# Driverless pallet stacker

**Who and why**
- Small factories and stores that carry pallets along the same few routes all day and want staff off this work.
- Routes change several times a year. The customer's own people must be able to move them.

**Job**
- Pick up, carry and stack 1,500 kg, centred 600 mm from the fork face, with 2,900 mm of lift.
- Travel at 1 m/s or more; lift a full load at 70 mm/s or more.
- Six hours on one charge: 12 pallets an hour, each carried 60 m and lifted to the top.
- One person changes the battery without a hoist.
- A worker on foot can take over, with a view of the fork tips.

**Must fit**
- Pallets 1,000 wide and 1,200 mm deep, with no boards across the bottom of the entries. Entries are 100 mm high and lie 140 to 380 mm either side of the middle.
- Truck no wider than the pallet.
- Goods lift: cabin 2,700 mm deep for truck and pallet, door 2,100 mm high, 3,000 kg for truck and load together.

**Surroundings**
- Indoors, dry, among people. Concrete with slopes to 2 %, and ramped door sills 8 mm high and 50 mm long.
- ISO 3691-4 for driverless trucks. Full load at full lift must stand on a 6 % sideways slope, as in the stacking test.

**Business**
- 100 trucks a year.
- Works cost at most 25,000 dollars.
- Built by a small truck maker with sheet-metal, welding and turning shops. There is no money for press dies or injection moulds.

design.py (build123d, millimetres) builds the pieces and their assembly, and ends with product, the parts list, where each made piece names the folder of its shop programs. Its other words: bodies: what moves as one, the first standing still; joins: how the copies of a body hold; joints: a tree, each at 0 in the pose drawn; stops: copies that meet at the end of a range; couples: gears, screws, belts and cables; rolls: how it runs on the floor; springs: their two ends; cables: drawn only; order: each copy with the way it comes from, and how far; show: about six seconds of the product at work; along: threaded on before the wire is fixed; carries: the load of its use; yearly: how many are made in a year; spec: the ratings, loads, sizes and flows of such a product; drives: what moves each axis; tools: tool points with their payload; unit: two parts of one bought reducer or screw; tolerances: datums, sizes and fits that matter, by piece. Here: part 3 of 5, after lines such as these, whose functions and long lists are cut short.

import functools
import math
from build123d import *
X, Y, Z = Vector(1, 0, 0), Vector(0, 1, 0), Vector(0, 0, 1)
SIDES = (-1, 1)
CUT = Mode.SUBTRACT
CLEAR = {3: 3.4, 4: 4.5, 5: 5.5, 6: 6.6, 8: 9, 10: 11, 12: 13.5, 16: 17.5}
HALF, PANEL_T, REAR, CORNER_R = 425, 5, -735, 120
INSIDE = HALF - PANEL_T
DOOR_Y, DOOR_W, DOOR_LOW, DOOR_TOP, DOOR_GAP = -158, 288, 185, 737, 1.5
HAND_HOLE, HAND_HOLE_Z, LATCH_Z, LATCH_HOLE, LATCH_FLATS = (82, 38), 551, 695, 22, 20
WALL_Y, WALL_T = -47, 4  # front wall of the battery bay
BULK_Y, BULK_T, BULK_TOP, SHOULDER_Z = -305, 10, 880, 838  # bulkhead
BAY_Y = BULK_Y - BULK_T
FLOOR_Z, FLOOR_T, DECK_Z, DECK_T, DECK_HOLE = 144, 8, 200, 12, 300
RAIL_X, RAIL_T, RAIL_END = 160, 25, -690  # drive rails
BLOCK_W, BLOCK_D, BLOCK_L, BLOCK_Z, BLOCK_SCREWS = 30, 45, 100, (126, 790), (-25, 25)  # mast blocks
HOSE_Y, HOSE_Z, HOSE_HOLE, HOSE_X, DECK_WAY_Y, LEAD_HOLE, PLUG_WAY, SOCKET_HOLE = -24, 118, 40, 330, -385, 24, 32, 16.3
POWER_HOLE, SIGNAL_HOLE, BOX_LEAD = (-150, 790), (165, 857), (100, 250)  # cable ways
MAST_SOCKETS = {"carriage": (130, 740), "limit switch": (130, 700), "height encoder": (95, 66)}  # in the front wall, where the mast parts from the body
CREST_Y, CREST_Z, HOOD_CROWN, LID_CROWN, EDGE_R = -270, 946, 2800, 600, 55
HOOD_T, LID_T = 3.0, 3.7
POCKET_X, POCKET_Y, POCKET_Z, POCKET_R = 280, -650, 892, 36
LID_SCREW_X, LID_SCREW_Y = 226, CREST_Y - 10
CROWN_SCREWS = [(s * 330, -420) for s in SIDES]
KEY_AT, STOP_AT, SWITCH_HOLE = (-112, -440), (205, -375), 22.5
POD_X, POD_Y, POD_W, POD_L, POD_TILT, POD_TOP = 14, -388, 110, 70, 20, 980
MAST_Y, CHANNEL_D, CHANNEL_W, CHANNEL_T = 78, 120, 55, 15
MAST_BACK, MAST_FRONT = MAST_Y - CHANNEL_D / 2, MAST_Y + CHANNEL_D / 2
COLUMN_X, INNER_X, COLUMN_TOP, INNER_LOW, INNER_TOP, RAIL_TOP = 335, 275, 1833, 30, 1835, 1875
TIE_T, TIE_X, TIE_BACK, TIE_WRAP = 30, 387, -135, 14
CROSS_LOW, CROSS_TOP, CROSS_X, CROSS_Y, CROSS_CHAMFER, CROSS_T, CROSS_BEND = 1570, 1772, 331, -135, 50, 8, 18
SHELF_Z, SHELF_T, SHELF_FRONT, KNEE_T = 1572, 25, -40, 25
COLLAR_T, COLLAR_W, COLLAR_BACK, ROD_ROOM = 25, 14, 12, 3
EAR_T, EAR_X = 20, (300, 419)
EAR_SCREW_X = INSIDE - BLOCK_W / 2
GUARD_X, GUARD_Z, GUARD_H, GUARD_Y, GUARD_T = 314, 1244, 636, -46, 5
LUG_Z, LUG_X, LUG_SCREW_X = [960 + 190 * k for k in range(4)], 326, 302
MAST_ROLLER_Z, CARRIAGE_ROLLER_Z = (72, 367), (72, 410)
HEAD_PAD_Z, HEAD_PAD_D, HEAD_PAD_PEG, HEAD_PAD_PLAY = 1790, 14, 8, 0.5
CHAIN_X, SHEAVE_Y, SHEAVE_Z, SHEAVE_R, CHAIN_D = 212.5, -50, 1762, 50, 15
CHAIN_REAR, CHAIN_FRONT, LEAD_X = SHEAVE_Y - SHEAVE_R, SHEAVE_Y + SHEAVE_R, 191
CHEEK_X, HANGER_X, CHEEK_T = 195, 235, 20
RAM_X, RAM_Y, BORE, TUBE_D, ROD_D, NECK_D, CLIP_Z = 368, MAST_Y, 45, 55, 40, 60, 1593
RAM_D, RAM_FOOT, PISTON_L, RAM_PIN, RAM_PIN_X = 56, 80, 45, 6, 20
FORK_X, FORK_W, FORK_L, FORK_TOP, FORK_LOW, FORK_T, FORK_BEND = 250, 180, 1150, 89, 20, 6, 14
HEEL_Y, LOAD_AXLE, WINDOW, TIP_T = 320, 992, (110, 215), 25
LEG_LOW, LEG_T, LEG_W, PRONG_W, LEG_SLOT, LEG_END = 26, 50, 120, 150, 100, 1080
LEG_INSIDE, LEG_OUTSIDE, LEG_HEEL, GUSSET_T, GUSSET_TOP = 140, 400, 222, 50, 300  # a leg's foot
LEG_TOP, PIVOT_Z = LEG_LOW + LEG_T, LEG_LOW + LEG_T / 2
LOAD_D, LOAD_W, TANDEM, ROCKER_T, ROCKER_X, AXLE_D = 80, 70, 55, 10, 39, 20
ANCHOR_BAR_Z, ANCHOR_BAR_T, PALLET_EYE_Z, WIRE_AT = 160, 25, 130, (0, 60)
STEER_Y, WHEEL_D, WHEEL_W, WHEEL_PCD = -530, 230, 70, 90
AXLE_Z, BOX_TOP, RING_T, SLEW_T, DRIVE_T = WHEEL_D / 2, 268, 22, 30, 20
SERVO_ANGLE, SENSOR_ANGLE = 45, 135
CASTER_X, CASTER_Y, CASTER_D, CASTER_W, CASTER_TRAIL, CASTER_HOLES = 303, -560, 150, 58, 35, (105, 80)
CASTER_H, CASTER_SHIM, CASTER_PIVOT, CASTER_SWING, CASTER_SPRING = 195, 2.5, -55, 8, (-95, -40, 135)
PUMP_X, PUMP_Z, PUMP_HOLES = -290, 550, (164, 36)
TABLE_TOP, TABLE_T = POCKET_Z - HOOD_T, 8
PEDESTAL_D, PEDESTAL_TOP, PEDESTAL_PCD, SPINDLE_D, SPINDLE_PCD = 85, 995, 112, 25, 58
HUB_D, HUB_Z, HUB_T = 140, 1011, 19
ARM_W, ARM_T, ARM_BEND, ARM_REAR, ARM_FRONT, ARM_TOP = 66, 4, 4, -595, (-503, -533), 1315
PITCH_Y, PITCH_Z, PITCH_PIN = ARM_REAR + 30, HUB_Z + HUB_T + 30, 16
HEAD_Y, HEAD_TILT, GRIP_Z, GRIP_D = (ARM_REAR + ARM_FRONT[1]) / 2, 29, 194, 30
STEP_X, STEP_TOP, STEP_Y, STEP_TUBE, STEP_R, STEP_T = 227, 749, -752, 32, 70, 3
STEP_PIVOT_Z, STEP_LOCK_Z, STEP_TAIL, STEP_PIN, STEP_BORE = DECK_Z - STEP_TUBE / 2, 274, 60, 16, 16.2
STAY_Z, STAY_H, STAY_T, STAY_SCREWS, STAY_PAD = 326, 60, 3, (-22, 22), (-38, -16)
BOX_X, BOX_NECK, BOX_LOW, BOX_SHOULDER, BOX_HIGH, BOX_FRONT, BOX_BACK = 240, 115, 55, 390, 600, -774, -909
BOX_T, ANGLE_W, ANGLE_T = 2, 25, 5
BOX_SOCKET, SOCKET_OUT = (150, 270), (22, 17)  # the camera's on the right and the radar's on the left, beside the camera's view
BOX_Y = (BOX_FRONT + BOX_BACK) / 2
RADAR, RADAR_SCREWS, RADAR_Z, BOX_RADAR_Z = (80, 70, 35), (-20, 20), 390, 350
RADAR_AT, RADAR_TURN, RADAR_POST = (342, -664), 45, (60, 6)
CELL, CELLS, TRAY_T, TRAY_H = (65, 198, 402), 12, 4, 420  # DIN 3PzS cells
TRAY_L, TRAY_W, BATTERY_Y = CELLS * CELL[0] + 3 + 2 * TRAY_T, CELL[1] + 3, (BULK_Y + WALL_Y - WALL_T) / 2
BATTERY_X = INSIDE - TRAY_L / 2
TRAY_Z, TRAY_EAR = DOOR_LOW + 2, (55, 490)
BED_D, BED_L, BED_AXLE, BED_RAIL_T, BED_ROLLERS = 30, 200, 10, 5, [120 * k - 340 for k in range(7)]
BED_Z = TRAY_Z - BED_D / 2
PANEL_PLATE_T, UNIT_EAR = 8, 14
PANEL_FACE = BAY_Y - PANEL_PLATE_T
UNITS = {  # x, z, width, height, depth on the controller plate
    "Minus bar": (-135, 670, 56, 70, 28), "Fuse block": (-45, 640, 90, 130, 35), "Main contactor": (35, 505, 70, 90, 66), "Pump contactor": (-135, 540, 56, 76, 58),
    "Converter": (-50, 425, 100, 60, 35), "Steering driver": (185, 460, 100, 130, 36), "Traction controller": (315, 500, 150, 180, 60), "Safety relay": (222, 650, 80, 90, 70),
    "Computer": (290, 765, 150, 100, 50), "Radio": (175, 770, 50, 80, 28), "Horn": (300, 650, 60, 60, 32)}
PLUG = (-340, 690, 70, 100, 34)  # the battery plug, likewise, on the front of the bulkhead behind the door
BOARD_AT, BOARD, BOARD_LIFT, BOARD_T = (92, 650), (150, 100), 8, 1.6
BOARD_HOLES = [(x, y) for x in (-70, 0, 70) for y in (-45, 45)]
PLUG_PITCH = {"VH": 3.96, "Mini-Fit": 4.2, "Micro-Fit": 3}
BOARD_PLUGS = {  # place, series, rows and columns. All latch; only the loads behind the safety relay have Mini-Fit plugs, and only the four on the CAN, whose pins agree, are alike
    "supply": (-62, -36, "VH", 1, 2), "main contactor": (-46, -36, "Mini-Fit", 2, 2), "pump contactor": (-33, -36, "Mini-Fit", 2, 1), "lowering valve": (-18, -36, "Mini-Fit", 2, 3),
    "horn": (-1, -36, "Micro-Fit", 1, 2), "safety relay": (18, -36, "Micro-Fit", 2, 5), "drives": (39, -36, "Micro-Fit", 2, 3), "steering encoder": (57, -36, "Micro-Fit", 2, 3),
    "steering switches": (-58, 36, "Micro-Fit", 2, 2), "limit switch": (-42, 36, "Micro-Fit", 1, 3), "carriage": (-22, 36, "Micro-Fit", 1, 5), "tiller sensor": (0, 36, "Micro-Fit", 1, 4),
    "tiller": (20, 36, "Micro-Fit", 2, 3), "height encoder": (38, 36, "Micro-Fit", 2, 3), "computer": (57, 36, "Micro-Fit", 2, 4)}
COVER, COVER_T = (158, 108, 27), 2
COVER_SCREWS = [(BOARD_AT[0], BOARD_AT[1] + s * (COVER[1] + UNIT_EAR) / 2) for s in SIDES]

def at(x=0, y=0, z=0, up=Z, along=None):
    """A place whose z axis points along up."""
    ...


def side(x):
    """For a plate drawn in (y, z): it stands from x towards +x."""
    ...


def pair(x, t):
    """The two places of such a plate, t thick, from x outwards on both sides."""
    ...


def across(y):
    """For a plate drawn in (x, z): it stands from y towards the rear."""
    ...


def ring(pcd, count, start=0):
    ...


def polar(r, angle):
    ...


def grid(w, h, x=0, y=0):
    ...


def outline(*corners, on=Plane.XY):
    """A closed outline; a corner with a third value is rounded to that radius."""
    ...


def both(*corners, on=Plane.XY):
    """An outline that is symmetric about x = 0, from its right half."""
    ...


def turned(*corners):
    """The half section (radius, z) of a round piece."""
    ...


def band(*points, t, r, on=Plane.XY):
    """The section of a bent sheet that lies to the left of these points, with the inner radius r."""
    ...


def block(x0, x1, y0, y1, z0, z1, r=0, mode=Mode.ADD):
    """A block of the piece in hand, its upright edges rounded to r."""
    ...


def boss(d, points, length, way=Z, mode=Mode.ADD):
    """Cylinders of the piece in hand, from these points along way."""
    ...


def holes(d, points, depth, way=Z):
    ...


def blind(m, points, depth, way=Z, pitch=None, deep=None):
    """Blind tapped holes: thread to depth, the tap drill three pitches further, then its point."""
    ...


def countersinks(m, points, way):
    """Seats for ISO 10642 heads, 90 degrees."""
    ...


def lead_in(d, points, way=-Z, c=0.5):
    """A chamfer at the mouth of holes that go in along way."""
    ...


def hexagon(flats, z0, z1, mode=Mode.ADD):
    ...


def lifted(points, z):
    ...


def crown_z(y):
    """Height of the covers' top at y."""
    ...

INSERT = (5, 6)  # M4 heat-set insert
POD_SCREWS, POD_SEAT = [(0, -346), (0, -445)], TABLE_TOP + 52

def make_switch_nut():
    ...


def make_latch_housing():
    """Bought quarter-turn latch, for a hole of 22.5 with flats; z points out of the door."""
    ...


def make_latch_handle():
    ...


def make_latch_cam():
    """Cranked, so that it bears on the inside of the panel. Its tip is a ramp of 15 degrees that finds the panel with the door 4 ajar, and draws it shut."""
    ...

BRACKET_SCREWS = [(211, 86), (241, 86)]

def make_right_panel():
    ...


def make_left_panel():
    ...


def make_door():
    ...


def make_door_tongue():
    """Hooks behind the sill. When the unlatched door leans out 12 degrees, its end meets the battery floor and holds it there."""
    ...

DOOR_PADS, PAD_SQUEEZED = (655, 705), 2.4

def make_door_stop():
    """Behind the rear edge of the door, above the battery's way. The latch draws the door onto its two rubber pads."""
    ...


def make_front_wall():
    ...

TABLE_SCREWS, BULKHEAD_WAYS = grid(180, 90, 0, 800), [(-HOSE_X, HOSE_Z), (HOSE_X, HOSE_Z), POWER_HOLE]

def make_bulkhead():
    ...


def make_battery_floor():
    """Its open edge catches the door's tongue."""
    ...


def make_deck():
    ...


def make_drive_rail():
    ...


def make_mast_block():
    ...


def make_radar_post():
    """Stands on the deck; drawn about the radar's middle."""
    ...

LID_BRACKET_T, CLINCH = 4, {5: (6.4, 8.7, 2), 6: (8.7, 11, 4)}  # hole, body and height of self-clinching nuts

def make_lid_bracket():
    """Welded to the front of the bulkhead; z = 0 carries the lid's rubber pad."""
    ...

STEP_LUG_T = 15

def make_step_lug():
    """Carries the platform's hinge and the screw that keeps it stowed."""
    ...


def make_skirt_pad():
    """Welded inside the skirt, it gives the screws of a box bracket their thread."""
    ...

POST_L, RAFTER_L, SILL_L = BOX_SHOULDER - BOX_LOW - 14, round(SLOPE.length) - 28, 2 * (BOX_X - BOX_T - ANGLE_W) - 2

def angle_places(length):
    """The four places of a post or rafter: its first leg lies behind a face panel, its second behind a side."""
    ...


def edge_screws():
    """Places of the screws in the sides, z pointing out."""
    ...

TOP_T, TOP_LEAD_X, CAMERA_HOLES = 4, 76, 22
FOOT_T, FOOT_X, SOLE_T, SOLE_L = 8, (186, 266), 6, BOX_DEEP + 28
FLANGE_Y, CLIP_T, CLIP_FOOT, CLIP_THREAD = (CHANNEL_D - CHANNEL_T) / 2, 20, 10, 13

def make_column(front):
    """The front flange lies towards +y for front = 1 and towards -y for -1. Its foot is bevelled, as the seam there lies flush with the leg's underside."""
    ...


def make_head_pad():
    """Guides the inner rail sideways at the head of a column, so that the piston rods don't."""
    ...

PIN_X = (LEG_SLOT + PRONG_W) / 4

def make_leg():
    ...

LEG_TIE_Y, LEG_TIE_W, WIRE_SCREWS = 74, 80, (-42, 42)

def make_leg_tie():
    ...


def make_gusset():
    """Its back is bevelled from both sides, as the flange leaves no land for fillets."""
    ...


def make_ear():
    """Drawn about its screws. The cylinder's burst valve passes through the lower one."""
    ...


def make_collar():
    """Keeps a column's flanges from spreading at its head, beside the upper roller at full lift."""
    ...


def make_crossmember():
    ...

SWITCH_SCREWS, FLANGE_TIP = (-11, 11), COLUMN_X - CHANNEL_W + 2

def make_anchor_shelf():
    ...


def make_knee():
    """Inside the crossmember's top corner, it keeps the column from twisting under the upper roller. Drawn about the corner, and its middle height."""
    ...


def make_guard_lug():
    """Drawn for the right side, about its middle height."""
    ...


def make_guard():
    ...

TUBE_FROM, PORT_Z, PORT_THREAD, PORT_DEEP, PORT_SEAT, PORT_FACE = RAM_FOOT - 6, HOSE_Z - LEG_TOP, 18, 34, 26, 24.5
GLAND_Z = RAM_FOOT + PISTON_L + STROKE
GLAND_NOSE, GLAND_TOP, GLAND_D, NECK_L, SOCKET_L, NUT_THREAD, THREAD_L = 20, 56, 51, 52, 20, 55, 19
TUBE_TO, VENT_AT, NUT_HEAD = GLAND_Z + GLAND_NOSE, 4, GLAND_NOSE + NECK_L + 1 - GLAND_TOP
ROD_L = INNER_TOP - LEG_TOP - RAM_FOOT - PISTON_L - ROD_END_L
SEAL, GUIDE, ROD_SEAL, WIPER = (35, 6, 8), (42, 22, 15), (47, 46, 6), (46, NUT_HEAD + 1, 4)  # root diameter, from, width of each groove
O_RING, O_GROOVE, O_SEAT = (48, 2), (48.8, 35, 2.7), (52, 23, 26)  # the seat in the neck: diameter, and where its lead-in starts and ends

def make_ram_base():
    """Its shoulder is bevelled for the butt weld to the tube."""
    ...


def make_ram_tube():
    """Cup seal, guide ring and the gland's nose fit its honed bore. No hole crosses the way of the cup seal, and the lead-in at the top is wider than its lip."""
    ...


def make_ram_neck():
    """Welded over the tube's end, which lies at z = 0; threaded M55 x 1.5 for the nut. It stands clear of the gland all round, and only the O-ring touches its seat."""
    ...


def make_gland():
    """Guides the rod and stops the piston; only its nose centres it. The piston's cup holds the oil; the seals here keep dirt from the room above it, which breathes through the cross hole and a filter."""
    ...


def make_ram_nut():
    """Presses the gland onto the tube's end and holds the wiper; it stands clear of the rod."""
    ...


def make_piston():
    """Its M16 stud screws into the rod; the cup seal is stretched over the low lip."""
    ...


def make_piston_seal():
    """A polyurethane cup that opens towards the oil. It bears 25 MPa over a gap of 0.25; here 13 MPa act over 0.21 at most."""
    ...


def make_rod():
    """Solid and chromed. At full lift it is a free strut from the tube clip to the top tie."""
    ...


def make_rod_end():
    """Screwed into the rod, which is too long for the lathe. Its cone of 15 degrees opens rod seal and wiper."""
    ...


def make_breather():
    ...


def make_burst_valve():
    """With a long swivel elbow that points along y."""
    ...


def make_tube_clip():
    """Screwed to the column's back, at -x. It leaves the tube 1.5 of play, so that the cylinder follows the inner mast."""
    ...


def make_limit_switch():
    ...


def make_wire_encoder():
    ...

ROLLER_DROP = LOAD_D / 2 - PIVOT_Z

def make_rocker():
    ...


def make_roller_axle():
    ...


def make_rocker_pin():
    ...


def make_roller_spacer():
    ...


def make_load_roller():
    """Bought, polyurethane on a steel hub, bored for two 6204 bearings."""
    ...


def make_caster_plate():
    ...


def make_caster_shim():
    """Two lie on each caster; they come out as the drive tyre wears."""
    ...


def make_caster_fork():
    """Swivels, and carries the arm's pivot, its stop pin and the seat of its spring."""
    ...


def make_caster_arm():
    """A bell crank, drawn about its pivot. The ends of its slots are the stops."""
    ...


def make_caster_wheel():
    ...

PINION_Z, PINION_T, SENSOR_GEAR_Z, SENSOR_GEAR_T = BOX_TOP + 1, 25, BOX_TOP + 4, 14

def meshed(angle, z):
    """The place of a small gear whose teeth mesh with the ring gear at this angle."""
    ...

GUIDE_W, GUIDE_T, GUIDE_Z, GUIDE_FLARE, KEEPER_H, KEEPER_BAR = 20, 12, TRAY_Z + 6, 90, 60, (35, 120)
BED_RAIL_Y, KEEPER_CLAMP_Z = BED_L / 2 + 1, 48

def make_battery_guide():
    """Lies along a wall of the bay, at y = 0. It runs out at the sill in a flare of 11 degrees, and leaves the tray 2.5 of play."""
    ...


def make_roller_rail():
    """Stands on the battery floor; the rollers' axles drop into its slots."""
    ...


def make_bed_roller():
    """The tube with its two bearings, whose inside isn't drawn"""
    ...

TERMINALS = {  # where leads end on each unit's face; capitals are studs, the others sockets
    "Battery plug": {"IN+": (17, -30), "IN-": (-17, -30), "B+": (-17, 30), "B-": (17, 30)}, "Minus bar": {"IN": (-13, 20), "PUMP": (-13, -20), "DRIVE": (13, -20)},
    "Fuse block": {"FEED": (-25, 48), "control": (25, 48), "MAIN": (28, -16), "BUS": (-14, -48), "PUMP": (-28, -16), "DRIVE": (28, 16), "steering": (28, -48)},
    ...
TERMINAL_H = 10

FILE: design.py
def unit(name):
    """A bought unit with an ear above and below."""
    w, h, d = UNITS.get(name, PLUG)[2:]
    with BuildPart() as part:
        block(-w / 2, w / 2, -h / 2, h / 2, 0, d, r=w / 2 - 1 if name == "Horn" else 4)
        block(-12, 12, -h / 2 - UNIT_EAR, h / 2 + UNIT_EAR, 0, 3, r=4)
        holes(CLEAR[5], [(0, s * (h + UNIT_EAR) / 2, 0) for s in SIDES], 3)
        for label, (x, y) in TERMINALS[name].items():
            if label.isupper():
                boss(16, [(x, y, d)], 4)
                boss(8, [(x, y, d)], TERMINAL_H)
            else:
                block(x - 10, x + 10, y - 6, y + 6, d, d + TERMINAL_H)
    return part.part


def make_io_board():
    with BuildPart() as part:
        block(-BOARD[0] / 2, BOARD[0] / 2, -BOARD[1] / 2, BOARD[1] / 2, 0, BOARD_T)
        holes(3.2, lifted(BOARD_HOLES, 0), BOARD_T)
    return part.part


def make_board_cover():
    """Keeps off what the drive wheel throws up. Each plug passes through a window of its own size."""
    w, h, high = COVER[0] / 2, COVER[1] / 2, COVER[2]
    with BuildPart() as part:
        block(-w, w, -h, h, 0, high + COVER_T, r=4)
        block(-12, 12, -h - UNIT_EAR, h + UNIT_EAR, 0, 3, r=4)
        block(COVER_T - w, w - COVER_T, COVER_T - h, h - COVER_T, 0, high, r=2, mode=CUT)
        for x, y, series, rows, columns in BOARD_PLUGS.values():
            half = [PLUG_PITCH[series] * (count - 1) / 2 + room for count, room in ((columns, 4.5), (rows, 8))]
            block(x - half[0], x + half[0], y - half[1], y + half[1], high, high + COVER_T, r=1, mode=CUT)
        holes(CLEAR[5], [(x - BOARD_AT[0], z - BOARD_AT[1], 0) for x, z in COVER_SCREWS], 3)
    return part.part


def make_board_spacer():
    with BuildPart() as part:
        hexagon(5.5, 0, BOARD_LIFT)
        boss(3, [(0, 0, -6)], 6)
        holes(3, [(0, 0, 2)], BOARD_LIFT)
    return part.part


def make_camera():
    """Hangs under the box's top and looks down."""
    with BuildPart() as part:
        block(-22, 22, -29, 29, -52, 0, r=4)
        boss(32, [(0, 0, -96)], 44)
        boss(12, [(0, 0, 0)], 12)
        holes(4, [(0, s * CAMERA_HOLES, -8) for s in SIDES], 8)
    return part.part


def make_radar():
    """Its back lies at z = 0, and its socket points along y."""
    w, h, d = RADAR
    with BuildPart() as part:
        block(-w / 2, w / 2, -h / 2, h / 2, 0, d, r=8)
        fillet(part.faces().sort_by(Axis.Z)[-1].edges(), 4)
        boss(12, [(0, h / 2, d / 2)], 12, Y)
        holes(4, [(x, 0, 0) for x in RADAR_SCREWS], 9)
    return part.part


def make_panel_socket():
    """A panel socket with its angled plug, whose lead leaves along y."""
    with BuildPart() as part:
        boss(16, [(0, 0, -10)], 10)
        hexagon(19, 0, 3.5)
        boss(15, [(0, 0, 3.5)], SOCKET_OUT[1] + 4)
        boss(11, [(0, 0, SOCKET_OUT[1])], SOCKET_OUT[0], Y)
    return part.part


# ---- Standard parts

def socket(m, top):
    hexagon({3: 2.5, 4: 3, 5: 4, 6: 5, 8: 6, 10: 8, 12: 10, 16: 14}[m] * 0.8, top - 0.4 * m, top, CUT)


@functools.cache
def cap(m, length):
    """ISO 4762"""
    head = {3: 5.5, 4: 7, 5: 8.5, 6: 10, 8: 13, 10: 16, 12: 18, 16: 24}[m] / 2
    with BuildPart() as part:
        revolve(turned((0, -length), (m / 2, -length), (m / 2, 0), (head, 0), (head, 0.9 * m), (head - 0.1 * m, m), (0, m)), Axis.Z)
        socket(m, m)
    return part.part


@functools.cache
def button(m, length):
    """ISO 7380"""
    head = {4: 7.6, 5: 9.5, 6: 10.5, 8: 14}[m] / 2
    with BuildPart() as part:
        revolve(turned((0, -length), (m / 2, -length), (m / 2, 0), (head, 0), (head, 0.1 * m), (0.75 * head, 0.38 * m), (0.4 * m, 0.55 * m), (0, 0.55 * m)), Axis.Z)
        socket(m, 0.55 * m)
    return part.part


@functools.cache
def sunk(m, length):
    """ISO 10642"""
    with BuildPart() as part:
        revolve(turned((0, -length), (m / 2, -length), (m / 2, -0.62 * m), (1.12 * m, 0), (0, 0)), Axis.Z)
        socket(m, 0)
    return part.part


def grub(m, length):
    """ISO 4026"""
    with BuildPart() as part:
        revolve(turned((0, -length), (0.38 * m, -length), (m / 2, 0.12 * m - length), (m / 2, 0), (0, 0)), Axis.Z)
        hexagon(m / 2, -0.4 * m, 0, CUT)
    return part.part


def rubber_foot():
    """Self-adhesive, 10 x 3; it hangs from z = 0."""
    with BuildPart() as part:
        revolve(turned((0, -3), (4.2, -3), (5, 0), (0, 0)), Axis.Z)
    return part.part


def insert(m):
    with BuildPart() as part:
        boss(INSERT[0], [(0, 0, 0)], INSERT[1], -Z)
        holes(m, [(0, 0, 0)], INSERT[1], -Z)
    return part.part


def clinch_nut(m):
    hole, body, high = CLINCH[m]
    with BuildPart() as part:
        revolve(turned((m / 2, -0.9), (hole / 2, -0.9), (hole / 2, 0), (body / 2, 0), (body / 2, high), (m / 2, high)), Axis.Z)
    return part.part


@functools.cache
def cable_bush(hole):
    """Rubber, pushed into a hole of this size until its flange seats at z = 0."""
    r = hole / 2
    with BuildPart() as part:
        revolve(turned((r - 3, -12), (r - 0.8, -12), (r + 0.55, -10), (r + 0.55, 0), (r + 4, 0), (r + 4, 2.5, 1.5), (r - 3, 2.5, 1.5)), Axis.Z)
    return part.part


@functools.cache
def nut(m, flats, high):
    with BuildPart() as part:
        hexagon(flats, 0, high)
        holes(m, [(0, 0, 0)], high)
    return part.part


def make_lock_nut():
    """ISO 7040, M12"""
    with BuildPart() as part:
        hexagon(18, 0, 10.8)
        boss(16, [(0, 0, 10.8)], 3.6)
        holes(12, [(0, 0, 0)], 14.4)
    return part.part


@functools.cache
def tube(bore, outside, length):
    """Washers, bearing rings, seals, pins and spacers: from z = 0 up."""
    with BuildPart() as part:
        boss(outside, [(0, 0, 0)], length)
        if bore:
            holes(bore, [(0, 0, 0)], length)
    return part.part


@functools.cache
def split_ring(bore, outside, length, gap):
    """Circlips and guide rings."""
    with BuildPart() as part:
        add(tube(bore, outside, length))
        block(0, outside, -gap / 2, gap / 2, 0, length, mode=CUT)
    return part.part


def e_ring(groove, outside, t):
    """DIN 6799; it opens towards +x."""
    with BuildPart() as part:
        add(tube(groove, outside, t))
        block(0, outside, -0.31 * groove, 0.31 * groove, 0, t, mode=CUT)
    return part.part


@functools.cache
def o_ring(bore, cord):
    with BuildPart() as part:
        Torus((bore + cord) / 2, cord / 2)
    return part.part


# ---- Tiller. Round pieces are drawn about the steering axis, the arm about its pivot.

TABLE_LOW = TABLE_TOP - TABLE_T
TABLE_BACK_T, SWIVEL, RIB_X = 10, 90, 70
HOOD_SOCKET, HOOD_SOCKET_EAR, HOOD_SOCKET_L = (-405, 812), 27, 44
TILLER_SOCKET_Z, TILLER_SOCKET_EAR, TILLER_PLUGS = 775, 48, (-28, 0, 28)
STOP_R, STOP_PIN, STOP_GROOVE = 34.5, 8, (8.4, 7)
ANGLE_SENSOR_SCREWS = [(s * 24, 44) for s in SIDES]


def make_table():
    """Carries the pedestal, and the hood by its two arms."""
    with BuildPart() as part:
        extrude(both((POCKET_X + 20, POCKET_Y - 20, 12), (POCKET_X + 20, POCKET_Y + 18, 12), (110, POCKET_Y + 45, 25), (110, BAY_Y)), TABLE_T)
        holes(36, [(0, STEER_Y, 0)], TABLE_T)
        holes(8, [(s * POCKET_X, POCKET_Y, 0) for s in SIDES] + [(x, STEER_Y + y, 0) for x, y in ring(PEDESTAL_PCD, 4, 0)], TABLE_T)
        holes(5, lifted(POD_SCREWS, 0), TABLE_T)
        holes(4, [(x, STEER_Y + y, 0) for x, y in ANGLE_SENSOR_SCREWS], TABLE_T)
        holes(LEAD_HOLE, [(POD_X, POD_Y, 0)], TABLE_T)
    return part.part


def make_table_back():
    with BuildPart() as part:
        block(-110, 110, 735, TABLE_LOW, 0, TABLE_BACK_T)
        holes(CLEAR[10], lifted(TABLE_SCREWS, 0), TABLE_BACK_T)
        holes(4, [(s * TILLER_SOCKET_EAR, TILLER_SOCKET_Z, 0) for s in SIDES], TABLE_BACK_T)
    return part.part


def make_table_rib():
    back = BAY_Y - TABLE_BACK_T
    with BuildPart() as part:
        extrude(outline((back, 745), (back, TABLE_LOW), (POCKET_Y, TABLE_LOW), (POCKET_Y, TABLE_LOW - 20), (back - 25, 745)), TABLE_T)
        holes(4, [(HOOD_SOCKET[0] + s * HOOD_SOCKET_EAR, HOOD_SOCKET[1], 0) for s in SIDES], TABLE_T)
    return part.part


def make_hood_socket():
    """With its plug, for the lead of the key or of the stop button."""
    with BuildPart() as part:
        block(-20, 20, -12, 12, 0, 22, r=3)
        block(-HOOD_SOCKET_EAR - 6, HOOD_SOCKET_EAR + 6, -6, 6, 0, 3, r=3)
        boss(18, [(0, 0, 22)], HOOD_SOCKET_L - 22)
        holes(CLEAR[4], [(s * HOOD_SOCKET_EAR, 0, 0) for s in SIDES], 3)
    return part.part


def make_tiller_socket():
    """With the three plugs of the tiller's leads, which are 10 across and pass through the spindle."""
    with BuildPart() as part:
        block(-41, 41, -12, 12, 0, 22, r=3)
        block(-TILLER_SOCKET_EAR - 6, TILLER_SOCKET_EAR + 6, -6, 6, 0, 3, r=3)
        boss(10, [(x, 0, 22) for x in TILLER_PLUGS], HOOD_SOCKET_L - 22)
        holes(CLEAR[4], [(s * TILLER_SOCKET_EAR, 0, 0) for s in SIDES], 3)
    return part.part


LEDGE_X, LEDGE_Y, LEDGE_TOP, LEDGE_T, FOAM = 346, BAY_Y - 6, 934.5, 4, (220, 20, 11)
FOAM_AT = (180, LEDGE_Y - 23)


def make_hood_ledge():
    """Stands on the table. It carries the hood's front edge on two foam strips and two screws, and takes a blow on the stop button from the button's nut."""
    with BuildPart() as part:
        extrude(band((LEDGE_Y, TABLE_TOP), (LEDGE_Y, LEDGE_TOP), (CROWN_SCREWS[0][1] - 14, LEDGE_TOP), t=LEDGE_T, r=LEDGE_T, on=Plane.YZ), LEDGE_X, both=True)
        block(40 - LEDGE_X, LEDGE_X - 40, STEER_Y, STOP_AT[1] - 20, TABLE_TOP, LEDGE_TOP, r=10, mode=CUT)
        holes(CLINCH[6][0], lifted(CROWN_SCREWS, LEDGE_TOP), LEDGE_T, -Z)
        block(-60, 60, STEER_Y, BAY_Y, LEDGE_TOP - 16, LEDGE_TOP, mode=CUT)
        block(STOP_AT[0] - 12, STOP_AT[0] + 12, STEER_Y, STOP_AT[1] + 12, TABLE_TOP, LEDGE_TOP, r=10, mode=CUT)
    return part.part


def make_hood_foam():
    with BuildPart() as part:
        Box(*FOAM, align=(Align.CENTER, Align.CENTER, Align.MIN))
    return part.part


PEDESTAL_L, FOOT_D = PEDESTAL_TOP - TABLE_TOP, 132


def make_pedestal():
    """Two 6205 bearings go in from above, with a sleeve between them. The ends of the groove in its rim stop the tiller."""
    r, seat = PEDESTAL_D / 2, 26 - 0.005
    with BuildPart() as part:
        revolve(turned((23, 0), (FOOT_D / 2, 0), (FOOT_D / 2, 9), (FOOT_D / 2 - 1, 10), (r, 10), (r, PEDESTAL_L - 1), (r - 1, PEDESTAL_L), (seat + 0.8, PEDESTAL_L), (seat, PEDESTAL_L - 0.8), (seat, 8), (23, 8)), Axis.Z)
        holes(CLEAR[8], lifted(ring(PEDESTAL_PCD, 4, 0), 0), 10)
        with BuildSketch(Plane.XY.offset(PEDESTAL_L)):
            SlotArc(Edge.make_circle(STOP_R, start_angle=-SWIVEL, end_angle=SWIVEL), STOP_GROOVE[0])
        extrude(amount=-STOP_GROOVE[1], mode=CUT)
    return part.part


def make_bearing_sleeve():
    length = PEDESTAL_L - 8 - 30
    with BuildPart() as part:
        revolve(turned((23, 0), (25.9, 0), (25.9, length), (23, length)), Axis.Z)
    return part.part


SPINDLE_LOW, SPINDLE_BORE, COLLAR_LOW, COLLAR_R = TABLE_TOP - 58, 16, TABLE_LOW - 18, 26
COLLAR_H, DRAG_BORE, DRAG_T, WAVE_T, WAVE_PRESS = 14, 32.5, 1, 0.6, 0.2


def make_spindle():
    """Hollow, for the tiller's leads and their plugs. z = 0 is the pedestal's top."""
    r, low, top = SPINDLE_D / 2, SPINDLE_LOW - PEDESTAL_TOP, HUB_Z - PEDESTAL_TOP
    with BuildPart() as part:
        revolve(turned((SPINDLE_BORE / 2, low), (r - 1, low), (r, low + 1), (r, 0), (16, 0), (16, 1.5), (41, 1.5), (41, top - 0.5), (40.5, top), (15, top), (15, top + 3.5), (14.5, top + 4), (SPINDLE_BORE / 2, top + 4)), Axis.Z)
        for z, way in ((low, Z), (top + 4, -Z)):
            lead_in(SPINDLE_BORE, [(0, 0, z)], way, 1.5)  # spares the leads
        holes(10, lifted(ring(SPINDLE_PCD, 2, 90), 1.5), top - 1.5)
        holes(STOP_PIN, [(STOP_R, 0, 0)], top)
    return part.part


def make_spindle_collar():
    """Holds the spindle down by a set screw, and presses the wave spring and its friction washers against the table."""
    high = TABLE_TOP + 8 - COLLAR_LOW
    with BuildPart() as part:
        revolve(turned((SPINDLE_D / 2 + 0.03, 0), (COLLAR_R - 0.5, 0), (COLLAR_R, 0.5), (COLLAR_R, COLLAR_H), (16, COLLAR_H), (16, high), (SPINDLE_D / 2 + 0.03, high)), Axis.Z)
        lead_in(SPINDLE_D + 0.06, [(0, 0, high)])
        holes(8, [(0, -COLLAR_R, COLLAR_H / 2)], COLLAR_R, Y)
    return part.part


def make_wave_spring():
    """Three waves. Fitted, it presses with 230 N, which gives the tiller 1.5 N m of drag."""
    half = (TABLE_LOW - COLLAR_LOW - COLLAR_H - 2 * DRAG_T - WAVE_T) / 2 + WAVE_PRESS
    with BuildPart() as part:
        with BuildSketch(*[Plane.XZ.rotated((0, 0, a)).shift_origin((0, 0, half * math.cos(math.radians(3 * a)))) for a in range(0, 121, 10)]):
            with Locations(((DRAG_BORE / 2 + COLLAR_R) / 2, 0)):
                Rectangle(COLLAR_R - DRAG_BORE / 2, WAVE_T)
        wave = loft(mode=Mode.PRIVATE)
        with PolarLocations(0, 3):
            add(wave)
    return part.part


WIRE_D, COIL_R, COILS, COIL_L, SPRING_LEAN, SPRING_LEGS, PRELOAD = 5, 22.5, 7, 36.2, 12, (42, 99.3), 35
BRAKE_SWITCH, BRAKE_SWITCH_H, DOWN_SWITCH, DOWN_SWITCH_L = (14.5, 6), 19, (33, 26), 16  # on the hub; in the left lug, from the pivot
HUB_BORE, GUIDE_SCREW = 20, (-14.5, 11)


def make_hub():
    with BuildPart() as part:
        revolve(turned((15.05, 0.5), (15.55, 0), (HUB_D / 2 - 5, 0), (HUB_D / 2, 5), (HUB_D / 2, HUB_T, 4), (HUB_BORE / 2, HUB_T), (HUB_BORE / 2, 4.5), (15.05, 4.5)), Axis.Z)
        holes(CLEAR[10], lifted(ring(SPINDLE_PCD, 2, 90), 0), HUB_T)
        countersinks(10, lifted(ring(SPINDLE_PCD, 2, 90), HUB_T), -Z)
        holes(WIRE_D + 0.5, [(-COIL_L / 2, PITCH_Y + COIL_R - STEER_Y, 0)], HUB_T)
        blind(3, lifted([BRAKE_SWITCH, GUIDE_SCREW], HUB_T), 7, -Z)
    return part.part


SADDLE_R, SADDLE_W, SADDLE_WRAP, GUIDE_TAB = COIL_R + WIRE_D / 2 + 3.5, 14, 130, 3


def make_lead_guide():
    """A bush in the hub, whose top lies at z = 0, and a rimmed saddle over the return spring. The head's lead is tied to its post, and rolls onto the saddle as the arm goes down."""
    pivot, high, half = PITCH_Y - STEER_Y, PITCH_Z - HUB_Z - HUB_T, SADDLE_W / 2
    under, rim, wide = SADDLE_R - 2.5, SADDLE_R + 5, half + 2
    with BuildPart() as saddle:
        revolve(turned((under, -wide), (rim, -wide), (rim, -half), (SADDLE_R, -half), (SADDLE_R, half), (rim, half), (rim, wide), (under, wide)), Axis.Z, SADDLE_WRAP)
    with BuildPart() as part:
        boss(HUB_BORE - 0.6, [(0, 0, 5 - HUB_T)], HUB_T - 5 + GUIDE_TAB)
        with BuildSketch(), Locations(Vector(GUIDE_SCREW) / 2):
            SlotCenterToCenter(math.hypot(*GUIDE_SCREW), 8, rotation=math.degrees(math.atan2(*GUIDE_SCREW[::-1])))
        extrude(amount=GUIDE_TAB)
        block(-wide, wide, pivot + under, pivot + rim, 0, high)
        block(-half, half, pivot + SADDLE_R, 0, GUIDE_TAB, high, mode=CUT)
        with Locations(at(0, pivot, high, X)):
            add(saddle.part)
        holes(SPINDLE_BORE, [(0, 0, 5 - HUB_T)], HUB_T - 5 + GUIDE_TAB)
        holes(CLEAR[3], [(*GUIDE_SCREW, 0)], GUIDE_TAB)
    return part.part


LUG_IN, LUG_T, BUSH_D, BUSH_FLANGE = 21, 6, 20, 1.2


def make_tiller_lug():
    """Drawn about the pivot; it stands inside the arm."""
    low = HUB_Z + HUB_T - PITCH_Z
    with BuildPart() as part:
        extrude(outline((46, low), (46, 10, 10), (40, 35, 10), (22, 35, 8), (4, 18, 10), (-18, 18, 17), (-18, -16, 16), (8, -20, 5), (8, low)), LUG_T)
        holes(BUSH_D, [(0, 0, 0)], LUG_T)
        lead_in(BUSH_D, [(0, 0, LUG_T)])
        holes(8, [(*DOWN_SWITCH, 0)], LUG_T)
    return part.part


def make_tiller_bush():
    """Its flange leaves the arm 0.8 of play a side."""
    r, bore = BUSH_D / 2 + 0.015, PITCH_PIN / 2 + 0.015
    with BuildPart() as part:
        revolve(turned((bore, 0), (r - 0.4, 0), (r, 0.8), (r, LUG_T), (12.5, LUG_T), (12.5, LUG_T + BUSH_FLANGE), (bore, LUG_T + BUSH_FLANGE)), Axis.Z)
    return part.part


PIN_SPIGOT = 12


def make_tiller_pin():
    """Its shoulder is screwed to the arm's right side, and its other end floats in the left, so that the arm's width doesn't matter."""
    r, spigot, end, shoulder = PITCH_PIN / 2 - 0.025, PIN_SPIGOT / 2 - 0.025, ARM_W / 2, ARM_W / 2 - ARM_T
    with BuildPart() as part:
        revolve(turned((0, -end - 1), (r - 0.5, -end - 1), (r, -end - 0.5), (r, shoulder - 0.5), (r - 0.5, shoulder), (spigot, shoulder), (spigot, end - 1), (spigot - 0.5, end - 0.5), (0, end - 0.5)), Axis.Z)
        blind(6, [(0, 0, end - 0.5)], 17, -Z)
    return part.part


def make_spring_arbor():
    with BuildPart() as part:
        Cylinder(18, 2 * LUG_IN - 1)
        Cylinder(PITCH_PIN / 2 + 0.2, 2 * LUG_IN, mode=CUT)
    return part.part


def make_tiller_spring():
    """Wound about z. Its short leg stands in the hub and its long one pushes the arm upright, everywhere with 1.4 times its weight or more."""
    turns = COILS - SPRING_LEAN / 360
    with BuildPart() as part:
        with BuildLine() as wire:
            coil = Helix(COIL_L / turns, COIL_L, COIL_R, center=(0, 0, -COIL_L / 2))
            for t, way, leg in zip((0, 1), (-Y, Vector(*polar(1, 90 - SPRING_LEAN))), SPRING_LEGS):
                Spline(coil @ t, coil @ t + way * WIRE_D, tangents=((coil % t) * SIDES[t], way))
                Line(coil @ t + way * WIRE_D, coil @ t + way * leg)
        with BuildSketch(Plane(coil @ 0 - Y * SPRING_LEGS[0], z_dir=Y)):
            Circle(WIRE_D / 2)
        sweep(path=wire.line)
    return part.part


def make_brake_switch():
    """Normally closed: the arm's sole opens it when the arm is upright."""
    with BuildPart() as part:
        block(-4, 4, -5, 9, 0, BRAKE_SWITCH_H, r=1)
        holes(CLEAR[3], [(0, 0, 0)], BRAKE_SWITCH_H)
    return part.part


def make_down_switch():
    """M8 x 1, normally open, set flush with the lug's outer face at z = 0. The arm's side passes 2 from it and keeps it closed down to 80 degrees; no other steel lies before it."""
    with BuildPart() as part:
        boss(8, [(0, 0, 0)], DOWN_SWITCH_L)
        hexagon(13, LUG_T, LUG_T + 4)
    return part.part


HUB_RING = (18.5, -4.5)  # radius of the sensor hub's ring, and the height of its set screw


def make_sensor_hub():
    with BuildPart() as part:
        revolve(turned((SPINDLE_D / 2 + 0.02, -8.5), (HUB_RING[0], -8.5), (HUB_RING[0], -0.5), (16.65, -0.5), (16.65, 18), (SPINDLE_D / 2 + 0.02, 18)), Axis.Z)
        holes(4, [(0, -HUB_RING[0], HUB_RING[1])], HUB_RING[0], Y)
    return part.part


def make_angle_sensor():
    """Hollow-shaft sensor under the table; z = 0 is the table's underside."""
    with BuildPart() as part:
        boss(56, [(0, 0, -40)], 18)
        block(-31, 31, 14, 51, -40, -34, r=6)
        boss(10, lifted(ANGLE_SENSOR_SCREWS, -40), 40)
        holes(33.4, [(0, 0, -40)], 18)
        holes(CLEAR[4], lifted(ANGLE_SENSOR_SCREWS, -40), 40)
    return part.part


ARM_SOLE_W, ARM_SOLE_T, BUFFER_T = 10, 8, 10  # the foot of the arm's front wall
ARM_SLANT = Vector(0, ARM_FRONT[1] - ARM_FRONT[0], ARM_TOP - HUB_Z - HUB_T).normalized()
ARM_SOLE_Y = ARM_FRONT[0] + ((BUFFER_T + ARM_SOLE_T) * ARM_SLANT.Y - ARM_BEND - ARM_T) / ARM_SLANT.Z  # its rear face, where the front bends begin


def sole_outline():
    return both((ARM_W / 2, 0), (ARM_W / 2, ARM_SOLE_W, ARM_BEND + ARM_T))


def make_arm_sole():
    """Welded under the arm's front wall and to the edges of its sides, it spreads the wall's blow over the buffer."""
    with BuildPart() as part:
        extrude(sole_outline(), ARM_SOLE_T, dir=Z)
    return part.part


def make_tiller_buffer():
    """Polyurethane rubber of 90 Shore A, bonded under the sole. It lands on the hub when the arm is let go and springs upright."""
    with BuildPart() as part:
        extrude(sole_outline(), BUFFER_T, dir=Z)
    return part.part


@functools.cache
def arm_half():
    """The right half of the arm: a tapered side with a flange at front and rear. Its foot leaves the buffer room to bulge. Its holes are made after welding."""
    w, r, low, top = ARM_W / 2, ARM_BEND + ARM_T, HUB_Z + HUB_T - PITCH_Z, ARM_TOP - PITCH_Z
    rear, head, inward = ARM_REAR - PITCH_Y, Vector(0, ARM_FRONT[1] - PITCH_Y, top), X.cross(ARM_SLANT)
    start, end = Vector(0, ARM_SOLE_Y - PITCH_Y, low + BUFFER_T + ARM_SOLE_T), head + inward * r
    with BuildPart() as part:
        web = outline((rear + r, top), (rear + r, 0), (rear + r, low + 2, 19), (start.Y - 8, low + 2), (start.Y, low + BUFFER_T), (start.Y, start.Z), (end.Y, end.Z), on=Plane.YZ.offset(w - ARM_T))
        extrude(web, ARM_T, dir=X)
        for root, along, out, length in ((Vector(0, rear + r, 0), Z, -Y, top), (start, ARM_SLANT, -inward, (end - start).length)):
            plane = Plane(root, x_dir=X, z_dir=along)
            s = plane.y_dir.dot(out)
            points = [(w, -s), (w, s * r), (0, s * r)]
            extrude(band(*points[::round(s)], t=ARM_T, r=ARM_BEND, on=plane), length, dir=along)
        holes(CLEAR[6], [(HEAD_SCREW_X, rear, top - z) for z in HEAD_SCREWS], ARM_T, Y)
    return part.part


HEAD_SCREWS, HEAD_SCREW_X, SPIGOT_L, SPIGOT_REAR = (16, 42), 14, 56, ARM_REAR + ARM_T - HEAD_Y


def make_right_arm():
    with BuildPart() as part:
        add(arm_half())
        holes(PIN_SPIGOT, [(0, 0, 0)], ARM_W, X)
    return part.part


def make_left_arm():
    with BuildPart() as part:
        add(arm_half().mirror(Plane.YZ))
        holes(PITCH_PIN, [(0, 0, 0)], ARM_W, -X)
    return part.part


# Rows of the head's body along its own slant: height, half width, rear, front, corner radius
HEAD_ROWS = [(-8, 31, -24, 26, 10), (25, 42, -27, 36, 16), (62, 74, -25, 40, 22), (88, 66, -24, 44, 22), (115, 42, -24, 50, 18), (165, 38, -24, 60, 16), (215, 38, -24, 68, 16), (248, 34, -18, 70, 14)]
HEAD_THREADS = [(s * HEAD_SCREW_X, SPIGOT_REAR, -z) for s in SIDES for z in HEAD_SCREWS]
HEAD_SLANT = Location((0, 0, 6), (HEAD_TILT, 0, 0))


def make_tiller_head():
    """Bought with its switches. Its origin is the middle of the arm's top; a spigot with a lead-in goes down into the arm, 1 clear of each side and 2 of the front,
    and is screwed to its rear wall alone. The lead plugs into the spigot's end."""
    loop = [(25, 194), (92, 193), (131, 165), (134, 106), (104, 54), (36, 28)]
    with BuildPart() as shell:
        loft([outline((-w, a, r), (w, a, r), (w, b, r), (-w, b, r), on=Plane.XY.offset(z)) for z, w, a, b, r in HEAD_ROWS])
        for s in SIDES:
            with BuildLine(Plane.XZ) as path:
                Spline(*[(s * x, z) for x, z in loop], tangents=((s, 0), (-s, -0.25)))
            with BuildSketch(Plane.YZ.offset(s * loop[0][0])), Locations((0, GRIP_Z)):
                Circle(GRIP_D / 2)
            sweep(path=path.line)
        with Locations(*[(s * 54, 0, GRIP_Z) for s in SIDES]):
            Box(28, 200, 70, mode=CUT)
        boss(20, [(-70, 0, GRIP_Z)], 140, X)
    w, d = ARM_W / 2, (ARM_FRONT[1] - ARM_REAR) / 2
    with BuildPart() as part:
        with Locations(HEAD_SLANT):
            add(shell.part)
        split(bisect_by=Plane.XY.offset(4), keep=Keep.TOP)
        block(-w - 2, w + 2, -d - 3, d + 3, 1, 16, r=10)
        block(ARM_T + 1 - w, w - ARM_T - 1, SPIGOT_REAR, d - ARM_T - 2, -SPIGOT_L, 1, r=6)
        chamfer(part.faces().sort_by(Axis.Z)[0].edges(), 3)
        boss(10, [(0, 0, -SPIGOT_L)], 24, -Z)
        holes(6, HEAD_THREADS, 14, Y)
    return part.part


def make_throttle():
    """One of the two thumb wings of the head, drawn about the grip's axis."""
    with BuildPart() as part:
        extrude(outline((-30, -6, 8), (-24, -48, 7), (0, -26, 16), (30, 0, 12), (88, 14, 6), (84, 32, 7), (18, 32, 20), (-22, 30, 14), on=Plane.YZ), 13, both=True)
        fillet(part.edges().filter_by(Axis.X, reverse=True), 3)
        holes(20, [(-13, 0, 0)], 26, X)
    return part.part


def make_belly_button():
    """The red cap that drives the truck away from a driver whom it pins."""
    z = HEAD_ROWS[-1][0]
    with BuildPart() as part:
        with BuildSketch(Plane.YZ):
            with BuildLine():
                Line((-24, z), (90, z))
                ThreePointArc((90, z), (45, z + 24), (-24, z + 8))
                Line((-24, z + 8), (-24, z))
            make_face()
        extrude(amount=35, both=True)
        fillet([e for e in part.edges().filter_by(GeomType.CIRCLE)], 5)
    return part.part


# ---- Where things stand

HERE = Location()
LEGS = [at(s * FORK_X, 0, PIVOT_Z, up=s * Z, along=s * X) for s in SIDES]
RAMS = [at(s * RAM_X, RAM_Y, LEG_TOP, along=-Y) for s in SIDES]
EARS = [(s * EAR_SCREW_X, z, s) for s in SIDES for z in BLOCK_Z]
MAST_STUBS = [at(s * INNER_X, MAST_Y, z, up=s * X) for s in SIDES for z in MAST_ROLLER_Z]
CARRIAGE_STUBS = [at(s * (CHEEK_X + CHEEK_T), MAST_Y, z, up=s * X) for s in SIDES for z in CARRIAGE_ROLLER_Z]
SHEAVE_STUBS = [at(s * HANGER_X, SHEAVE_Y, SHEAVE_Z, up=-s * X) for s in SIDES]
ROLLER_STUBS = MAST_STUBS + CARRIAGE_STUBS
ANCHORS = [at(s * CHAIN_X, y, z) for y, z in ((CHAIN_REAR, SHELF_Z), (CHAIN_FRONT, ANCHOR_BAR_Z)) for s in SIDES]
ROCKERS = [at(s * FORK_X, LOAD_AXLE, PIVOT_Z, up=X) for s in SIDES]
AXLES = [rocker * Pos(s * TANDEM, ROLLER_DROP) for rocker in ROCKERS for s in SIDES]
LOAD_BEARINGS = [axle * at(z=s * LOAD_W / 2, up=-s * Z) for axle in AXLES for s in SIDES]
CASTERS = [at(s * CASTER_X, CASTER_Y) for s in SIDES]
BED = [at(x, BATTERY_Y, BED_Z, Y) for x in BED_ROLLERS]
DRIVE = at(0, STEER_Y)
WHEEL = at(0, STEER_Y, AXLE_Z, up=X)

PINION, SENSOR_GEAR = meshed(SERVO_ANGLE, PINION_Z), meshed(SENSOR_ANGLE, SENSOR_GEAR_Z)
PUMP = at(PUMP_X, BAY_Y, PUMP_Z)
PUMP_AXIS = -85
LID_TOP = crown_z(LID_SCREW_Y)
LID_SEAT = LID_TOP - LID_T - 1.7
CLIPS = [at(s * RAM_X, RAM_Y, CLIP_Z, along=s * X) for s in SIDES]
RADAR_POSTS = [at(s * RADAR_AT[0], RADAR_AT[1], RADAR_Z, (*polar(1, s * RADAR_TURN - 90), 0), (*polar(1, s * RADAR_TURN), 0)) for s in SIDES]
BOX_RADAR = at(0, BOX_FRONT - BOX_T, BOX_RADAR_Z, -Y)
WALL_SOCKETS = {name: at(x, WALL_Y, z, Y, Z if z > LEG_TOP else -Z) for name, (x, z) in MAST_SOCKETS.items()}
BOX_SOCKETS = [at(s * BOX_SOCKET[0], BOX_FRONT, BOX_SOCKET[1], Y) for s in SIDES]
TILLER_SOCKET = at(0, BAY_Y - TABLE_BACK_T, TILLER_SOCKET_Z, -Y)
LATCH = at(-HALF, DOOR_Y, LATCH_Z, up=-X, along=-Y)
POD = at(POD_X, POD_Y, CREST_Z)
PITCH_AXIS = at(0, PITCH_Y, PITCH_Z, up=X)
DOWN_PLACE = at(-LUG_IN - LUG_T, PITCH_Y + DOWN_SWITCH[0], PITCH_Z + DOWN_SWITCH[1], X)
HEAD = at(0, HEAD_Y, ARM_TOP)
HOOD_SOCKETS = [at(s * (RIB_X + TABLE_T), *HOOD_SOCKET, s * X) for s in SIDES]
SPINDLE_BEARINGS = [at(0, STEER_Y, z) for z in (TABLE_TOP + 8, PEDESTAL_TOP - 15)]
STEP_LUG_X = STEP_X - STEP_TUBE / 2 - STEP_LUG_T
STEP_HINGES, STAYS = [[at(s * (STEP_X + STEP_TUBE / 2), STEP_Y, z, s * X) for s in SIDES] for z in (STEP_PIVOT_Z, STAY_Z)]
BOX_FEET = [at(s * sum(FOOT_X) / 2, BOX_Y, BOX_LOW - SOLE_T, along=s * X) for s in SIDES]
BOX_FACES = [(BOX_BACK + BOX_T, Y), (BOX_FRONT - BOX_T, -Y)]
TOP_Z = BOX_HIGH - BOX_T
CELL_PLACES = [at(BATTERY_X + (k - (CELLS - 1) / 2) * CELL[0], BATTERY_Y, TRAY_Z + TRAY_T) for k in range(CELLS)]
TRIMS = [place * at(-BOX_T, up=-X, along=Z) for place in angle_places(POST_L)[::2]]


def on_drive(points, z, up=Z):
    return [at(x, STEER_Y + y, z, up) for x, y in points]


def on_panel(name):
    return at(PLUG[0], BULK_Y, PLUG[1], up=Y, along=-X) if name == "Battery plug" else at(UNITS[name][0], PANEL_FACE, UNITS[name][1], up=-Y)


def copies(piece, places):
    return [place * piece for place in places]


if __name__ == "__main__":
    trimmed = [p for p in edge_screws() if p.position.Y < BOX_Y and p.position.Z < BOX_SHOULDER]
    assembly = Compound(children=[
        across(BULK_Y) * make_bulkhead(),  # Bulkhead-1
        HERE * make_left_panel(),  # Left panel-1
        HERE * make_right_panel(),  # Right panel-1
        across(WALL_Y) * make_front_wall(),  # Front wall-1
        at(z=FLOOR_Z) * make_battery_floor(),  # Battery floor-1
        *copies(make_battery_guide(), [at(0, y, GUIDE_Z + GUIDE_T / 2, up) for y, up in ((BULK_Y, Z), (WALL_Y - WALL_T, -Z))]),  # Battery guide
        *copies(make_roller_rail(), [across(BATTERY_Y + y) for y in (-BED_RAIL_Y, BED_RAIL_Y + BED_RAIL_T)]),  # Roller rail
        *copies(tube(0, BED_AXLE, 2 * (BED_RAIL_Y + BED_RAIL_T)), [p * Pos(0, 0, -BED_RAIL_Y - BED_RAIL_T) for p in BED]),  # Battery roller axle
        *copies(make_bed_roller(), BED),  # Battery roller
        at(z=DECK_Z) * make_deck(),  # Deck-1
        *copies(make_drive_rail(), pair(RAIL_X, RAIL_T)),  # Drive rail
        *copies(make_mast_block(), [at(x, WALL_Y + BLOCK_D / 2, z) for x, z, s in EARS]),  # Mast block
        *copies(make_radar_post(), RADAR_POSTS),  # Radar post
        *copies(make_lid_bracket(), [at(s * LID_SCREW_X, 0, LID_SEAT) for s in SIDES]),  # Lid bracket
        *copies(clinch_nut(6), [at(s * LID_SCREW_X, LID_SCREW_Y, LID_SEAT - LID_BRACKET_T, -Z) for s in SIDES]),  # Lid nut
        *copies(make_skirt_pad(), [at(s * sum(FOOT_X) / 2, REAR + PANEL_T, BRACKET_SCREWS[0][1], Y) for s in SIDES]),  # Skirt pad
        *copies(make_step_lug(), pair(STEP_LUG_X, STEP_LUG_T)),  # Step lug
        side(PAD_SQUEEZED - INSIDE) * make_door_stop(),  # Door stop-1
        *copies(rubber_foot(), [at(PAD_SQUEEZED - INSIDE, BULK_Y + 11, z, X) for z in DOOR_PADS]),  # Door pad
        at(POD_X, POD_Y, TABLE_TOP) * cable_bush(LEAD_HOLE),  # Lead bush-1
        *copies(cable_bush(HOSE_HOLE), [at(x, BAY_Y, z, -Y) for x, z in BULKHEAD_WAYS] + [at(s * HOSE_X, DECK_WAY_Y, DECK_Z + DECK_T) for s in SIDES]),  # Hose bush
        at(SIGNAL_HOLE[0], BAY_Y, SIGNAL_HOLE[1], -Y) * cable_bush(PLUG_WAY),  # Signal bush-1
        *copies(cable_bush(PLUG_WAY), [at(s * BOX_LEAD[0], REAR, BOX_LEAD[1], -Y) for s in SIDES]),  # Skirt bush
        WALL_SOCKETS["carriage"] * make_panel_socket(),  # Carriage socket-1
        WALL_SOCKETS["limit switch"] * make_panel_socket(),  # Limit socket-1
        WALL_SOCKETS["height encoder"] * make_panel_socket(),  # Encoder socket-1
        *copies(nut(16, 22, 5), [p * at(z=-WALL_T, up=-Z) for p in WALL_SOCKETS.values()]),  # Socket nut
        *copies(make_radar(), [*RADAR_POSTS, BOX_RADAR]),  # Safety radar
        *copies(cap(4, 12), [p * at(x, 0, -RADAR_POST[1], -Z) for p in RADAR_POSTS for x in RADAR_SCREWS]),  # Radar screw
        side(-HALF) * make_door(),  # Door-1
        side(-INSIDE) * make_door_tongue(),  # Door tongue-1
        LATCH * make_latch_housing(),  # Latch housing-1
        LATCH * make_latch_handle(),  # Latch handle-1
        LATCH * Pos(0, 0, -PANEL_T - 5) * make_switch_nut(),  # Latch nut-1
        LATCH * make_latch_cam(),  # Latch cam-1
        LATCH * at(z=-19.2, up=-Z) * tube(5.3, 15, 1.2),  # Cam washer-1
        LATCH * at(z=-20.4, up=-Z) * cap(5, 10),  # Cam screw-1
        *copies(make_caster_shim(), [c * Pos(0, 0, CASTER_H + k * CASTER_SHIM) for c in CASTERS for k in (0, 1)]),  # Caster shim
        *copies(make_caster_plate(), CASTERS),  # Caster plate
        *copies(make_caster_fork(), CASTERS),  # Caster fork
        *copies(make_caster_arm(), [c * Pos(0, CASTER_PIVOT, CASTER_D / 2) for c in CASTERS]),  # Caster arm
        *copies(tube(26, 40, CASTER_SPRING[1] - CASTER_SPRING[0]), [c * at(0, CASTER_SPRING[0], CASTER_SPRING[2], Y) for c in CASTERS]),  # Caster spring
        *copies(make_caster_wheel(), [c * at(0, CASTER_TRAIL, CASTER_D / 2, up=X) for c in CASTERS]),  # Caster wheel
        *copies(cap(10, 25), [c * at(x, y, CASTER_H - 8, -Z) for c in CASTERS for x, y in grid(*CASTER_HOLES)]),  # Caster screw

        *copies(make_leg(), LEGS),  # Leg
        at(0, LEG_TIE_Y, PIVOT_Z) * make_leg_tie(),  # Leg tie-1
        at(-COLUMN_X, MAST_Y, LEG_LOW) * make_column(1),  # Left column-1
        at(COLUMN_X, MAST_Y, LEG_LOW, along=-X) * make_column(-1),  # Right column-1
        *copies(make_head_pad(), [at(s * (COLUMN_X - CHANNEL_W), MAST_Y + t * FLANGE_Y, HEAD_PAD_Z, -s * X) for s in SIDES for t in SIDES]),  # Head pad
        *copies(make_gusset(), pair(COLUMN_X - GUSSET_T - 2, GUSSET_T)),  # Gusset
        *copies(make_ear(), [at(x, MAST_BACK - EAR_T / 2, z, up=-s * Y, along=s * X) * Pos(0, 0, -EAR_T / 2) for x, z, s in EARS]),  # Ear
        *copies(cap(12, 40), [at(x, MAST_BACK, z + dz, Y) for x, z, s in EARS for dz in BLOCK_SCREWS]),  # Mast screw
        *copies(make_collar(), [at(s * COLUMN_X, MAST_Y, COLUMN_TOP - COLLAR_T, along=-s * X) for s in SIDES]),  # Column collar
        HERE * make_crossmember(),  # Crossmember-1
        at(z=SHELF_Z) * make_anchor_shelf(),  # Anchor shelf-1
        *copies(make_knee(), [at(s * (CROSS_X - CROSS_T), MAST_BACK, CROSS_TOP - KNEE_T / 2, s * Z, s * X) for s in SIDES]),  # Knee
        *copies(make_guard_lug(), [at(z=z, up=s * Z, along=s * X) for s in SIDES for z in LUG_Z]),  # Guard lug
        at(0, GUARD_Y, GUARD_Z, -Y) * make_guard(),  # Guard-1
        *copies(tube(5.3, 8, GUARD_T), [at(s * LUG_SCREW_X, GUARD_Y, z, -Y) for s in SIDES for z in LUG_Z]),  # Guard sleeve
        *copies(tube(5.3, 15, 1.2), [at(s * LUG_SCREW_X, GUARD_Y - GUARD_T, z, -Y) for s in SIDES for z in LUG_Z]),  # Guard washer
        *copies(button(5, 12), [at(s * LUG_SCREW_X, GUARD_Y - GUARD_T - 1.2, z, -Y) for s in SIDES for z in LUG_Z]),  # Guard screw
        at(0, SHELF_FRONT, SHELF_Z + SHELF_T / 2, Y) * make_limit_switch(),  # Limit switch-1
        *copies(cap(4, 30), [at(x, SHELF_FRONT + 22, SHELF_Z + SHELF_T / 2, Y) for x in SWITCH_SCREWS]),  # Switch screw
        at(0, LEG_TIE_Y, LEG_TOP) * make_wire_encoder(),  # Height encoder-1
        *copies(cap(5, 12), [at(x, LEG_TIE_Y, LEG_TOP + 4) for x in WIRE_SCREWS]),  # Height encoder screw

        *copies(make_rocker(), [r * Pos(0, 0, z) for r in ROCKERS for z in (-ROCKER_X - ROCKER_T, ROCKER_X)]),  # Rocker
        *copies(make_rocker_pin(), [leg * at(0, LOAD_AXLE, up=X) for leg in LEGS]),  # Rocker pin
        *copies(tube(0, 5, 40), [leg * Pos(PIN_X, LOAD_AXLE, -20) for leg in LEGS]),  # Pivot spring pin
        *copies(make_roller_axle(), AXLES),  # Roller axle
        *copies(tube(0, 4, 32), [a * at(0, -16, s * (ROCKER_X + ROCKER_T / 2), Y) for a in AXLES for s in SIDES]),  # Axle spring pin
        *copies(make_roller_spacer(), [b * at(up=-Z) for b in LOAD_BEARINGS]),  # Roller spacer
        *copies(tube(20, 28.6, 14), LOAD_BEARINGS),  # Load bearing inner
        *copies(tube(29.2, 47, 14), LOAD_BEARINGS),  # Load bearing outer
        *copies(make_load_roller(), AXLES),  # Load roller

        *copies(make_ram_base(), RAMS),  # Cylinder base
        *copies(make_ram_tube(), [at(s * RAM_X, RAM_Y, LEG_TOP + TUBE_FROM) for s in SIDES]),  # Cylinder tube
        *copies(make_ram_neck(), [r * Pos(0, 0, TUBE_TO) for r in RAMS]),  # Cylinder neck
        *copies(make_gland(), [r * Pos(0, 0, GLAND_Z) for r in RAMS]),  # Cylinder gland
        *copies(make_ram_nut(), [r * Pos(0, 0, GLAND_Z + GLAND_TOP) for r in RAMS]),  # Cylinder nut
        *copies(o_ring(*O_RING), [r * Pos(0, 0, GLAND_Z + O_GROOVE[1] + O_GROOVE[2] / 2) for r in RAMS]),  # Gland O-ring
        *copies(tube(ROD_D - 1, ROD_SEAL[0], ROD_SEAL[2] - 1), [r * Pos(0, 0, GLAND_Z + ROD_SEAL[1]) for r in RAMS]),  # Rod seal
        *copies(tube(ROD_D - 0.8, WIPER[0], WIPER[2] - 0.7), [r * Pos(0, 0, GLAND_Z + GLAND_TOP + WIPER[1]) for r in RAMS]),  # Wiper
        *copies(make_piston(), [r * Pos(0, 0, RAM_FOOT) for r in RAMS]),  # Piston
        *copies(make_piston_seal(), [r * Pos(0, 0, RAM_FOOT + SEAL[1]) for r in RAMS]),  # Piston seal
        *copies(split_ring(GUIDE[0], BORE - 0.08, GUIDE[2] - 0.2, 2), [r * Pos(0, 0, RAM_FOOT + GUIDE[1]) for r in RAMS]),  # Guide ring
        *copies(make_rod(), [r * Pos(0, 0, RAM_FOOT + PISTON_L) for r in RAMS]),  # Piston rod
        *copies(make_rod_end(), [r * Pos(0, 0, RAM_FOOT + PISTON_L + ROD_L) for r in RAMS]),  # Rod end
        *copies(sunk(12, 65), [r * at(z=-LEG_T, up=-Z) for r in RAMS]),  # Cylinder screw
        *copies(tube(0, RAM_PIN, LEG_T + 10), [r * Pos(-RAM_PIN_X, 0, -LEG_T) for r in RAMS]),  # Cylinder pin
        *copies(cap(12, 50), [at(s * RAM_X, RAM_Y, INNER_TOP + TIE_T) for s in SIDES]),  # Rod screw
        *copies(make_burst_valve(), [at(s * RAM_X, RAM_Y - PORT_FACE, HOSE_Z, -Y, s * Z) for s in SIDES]),  # Burst valve
        *copies(make_breather(), [r * at(-NECK_D / 2, 0, TUBE_TO + VENT_AT, -X) for r in RAMS]),  # Breather
        *copies(make_tube_clip(), CLIPS),  # Tube clip
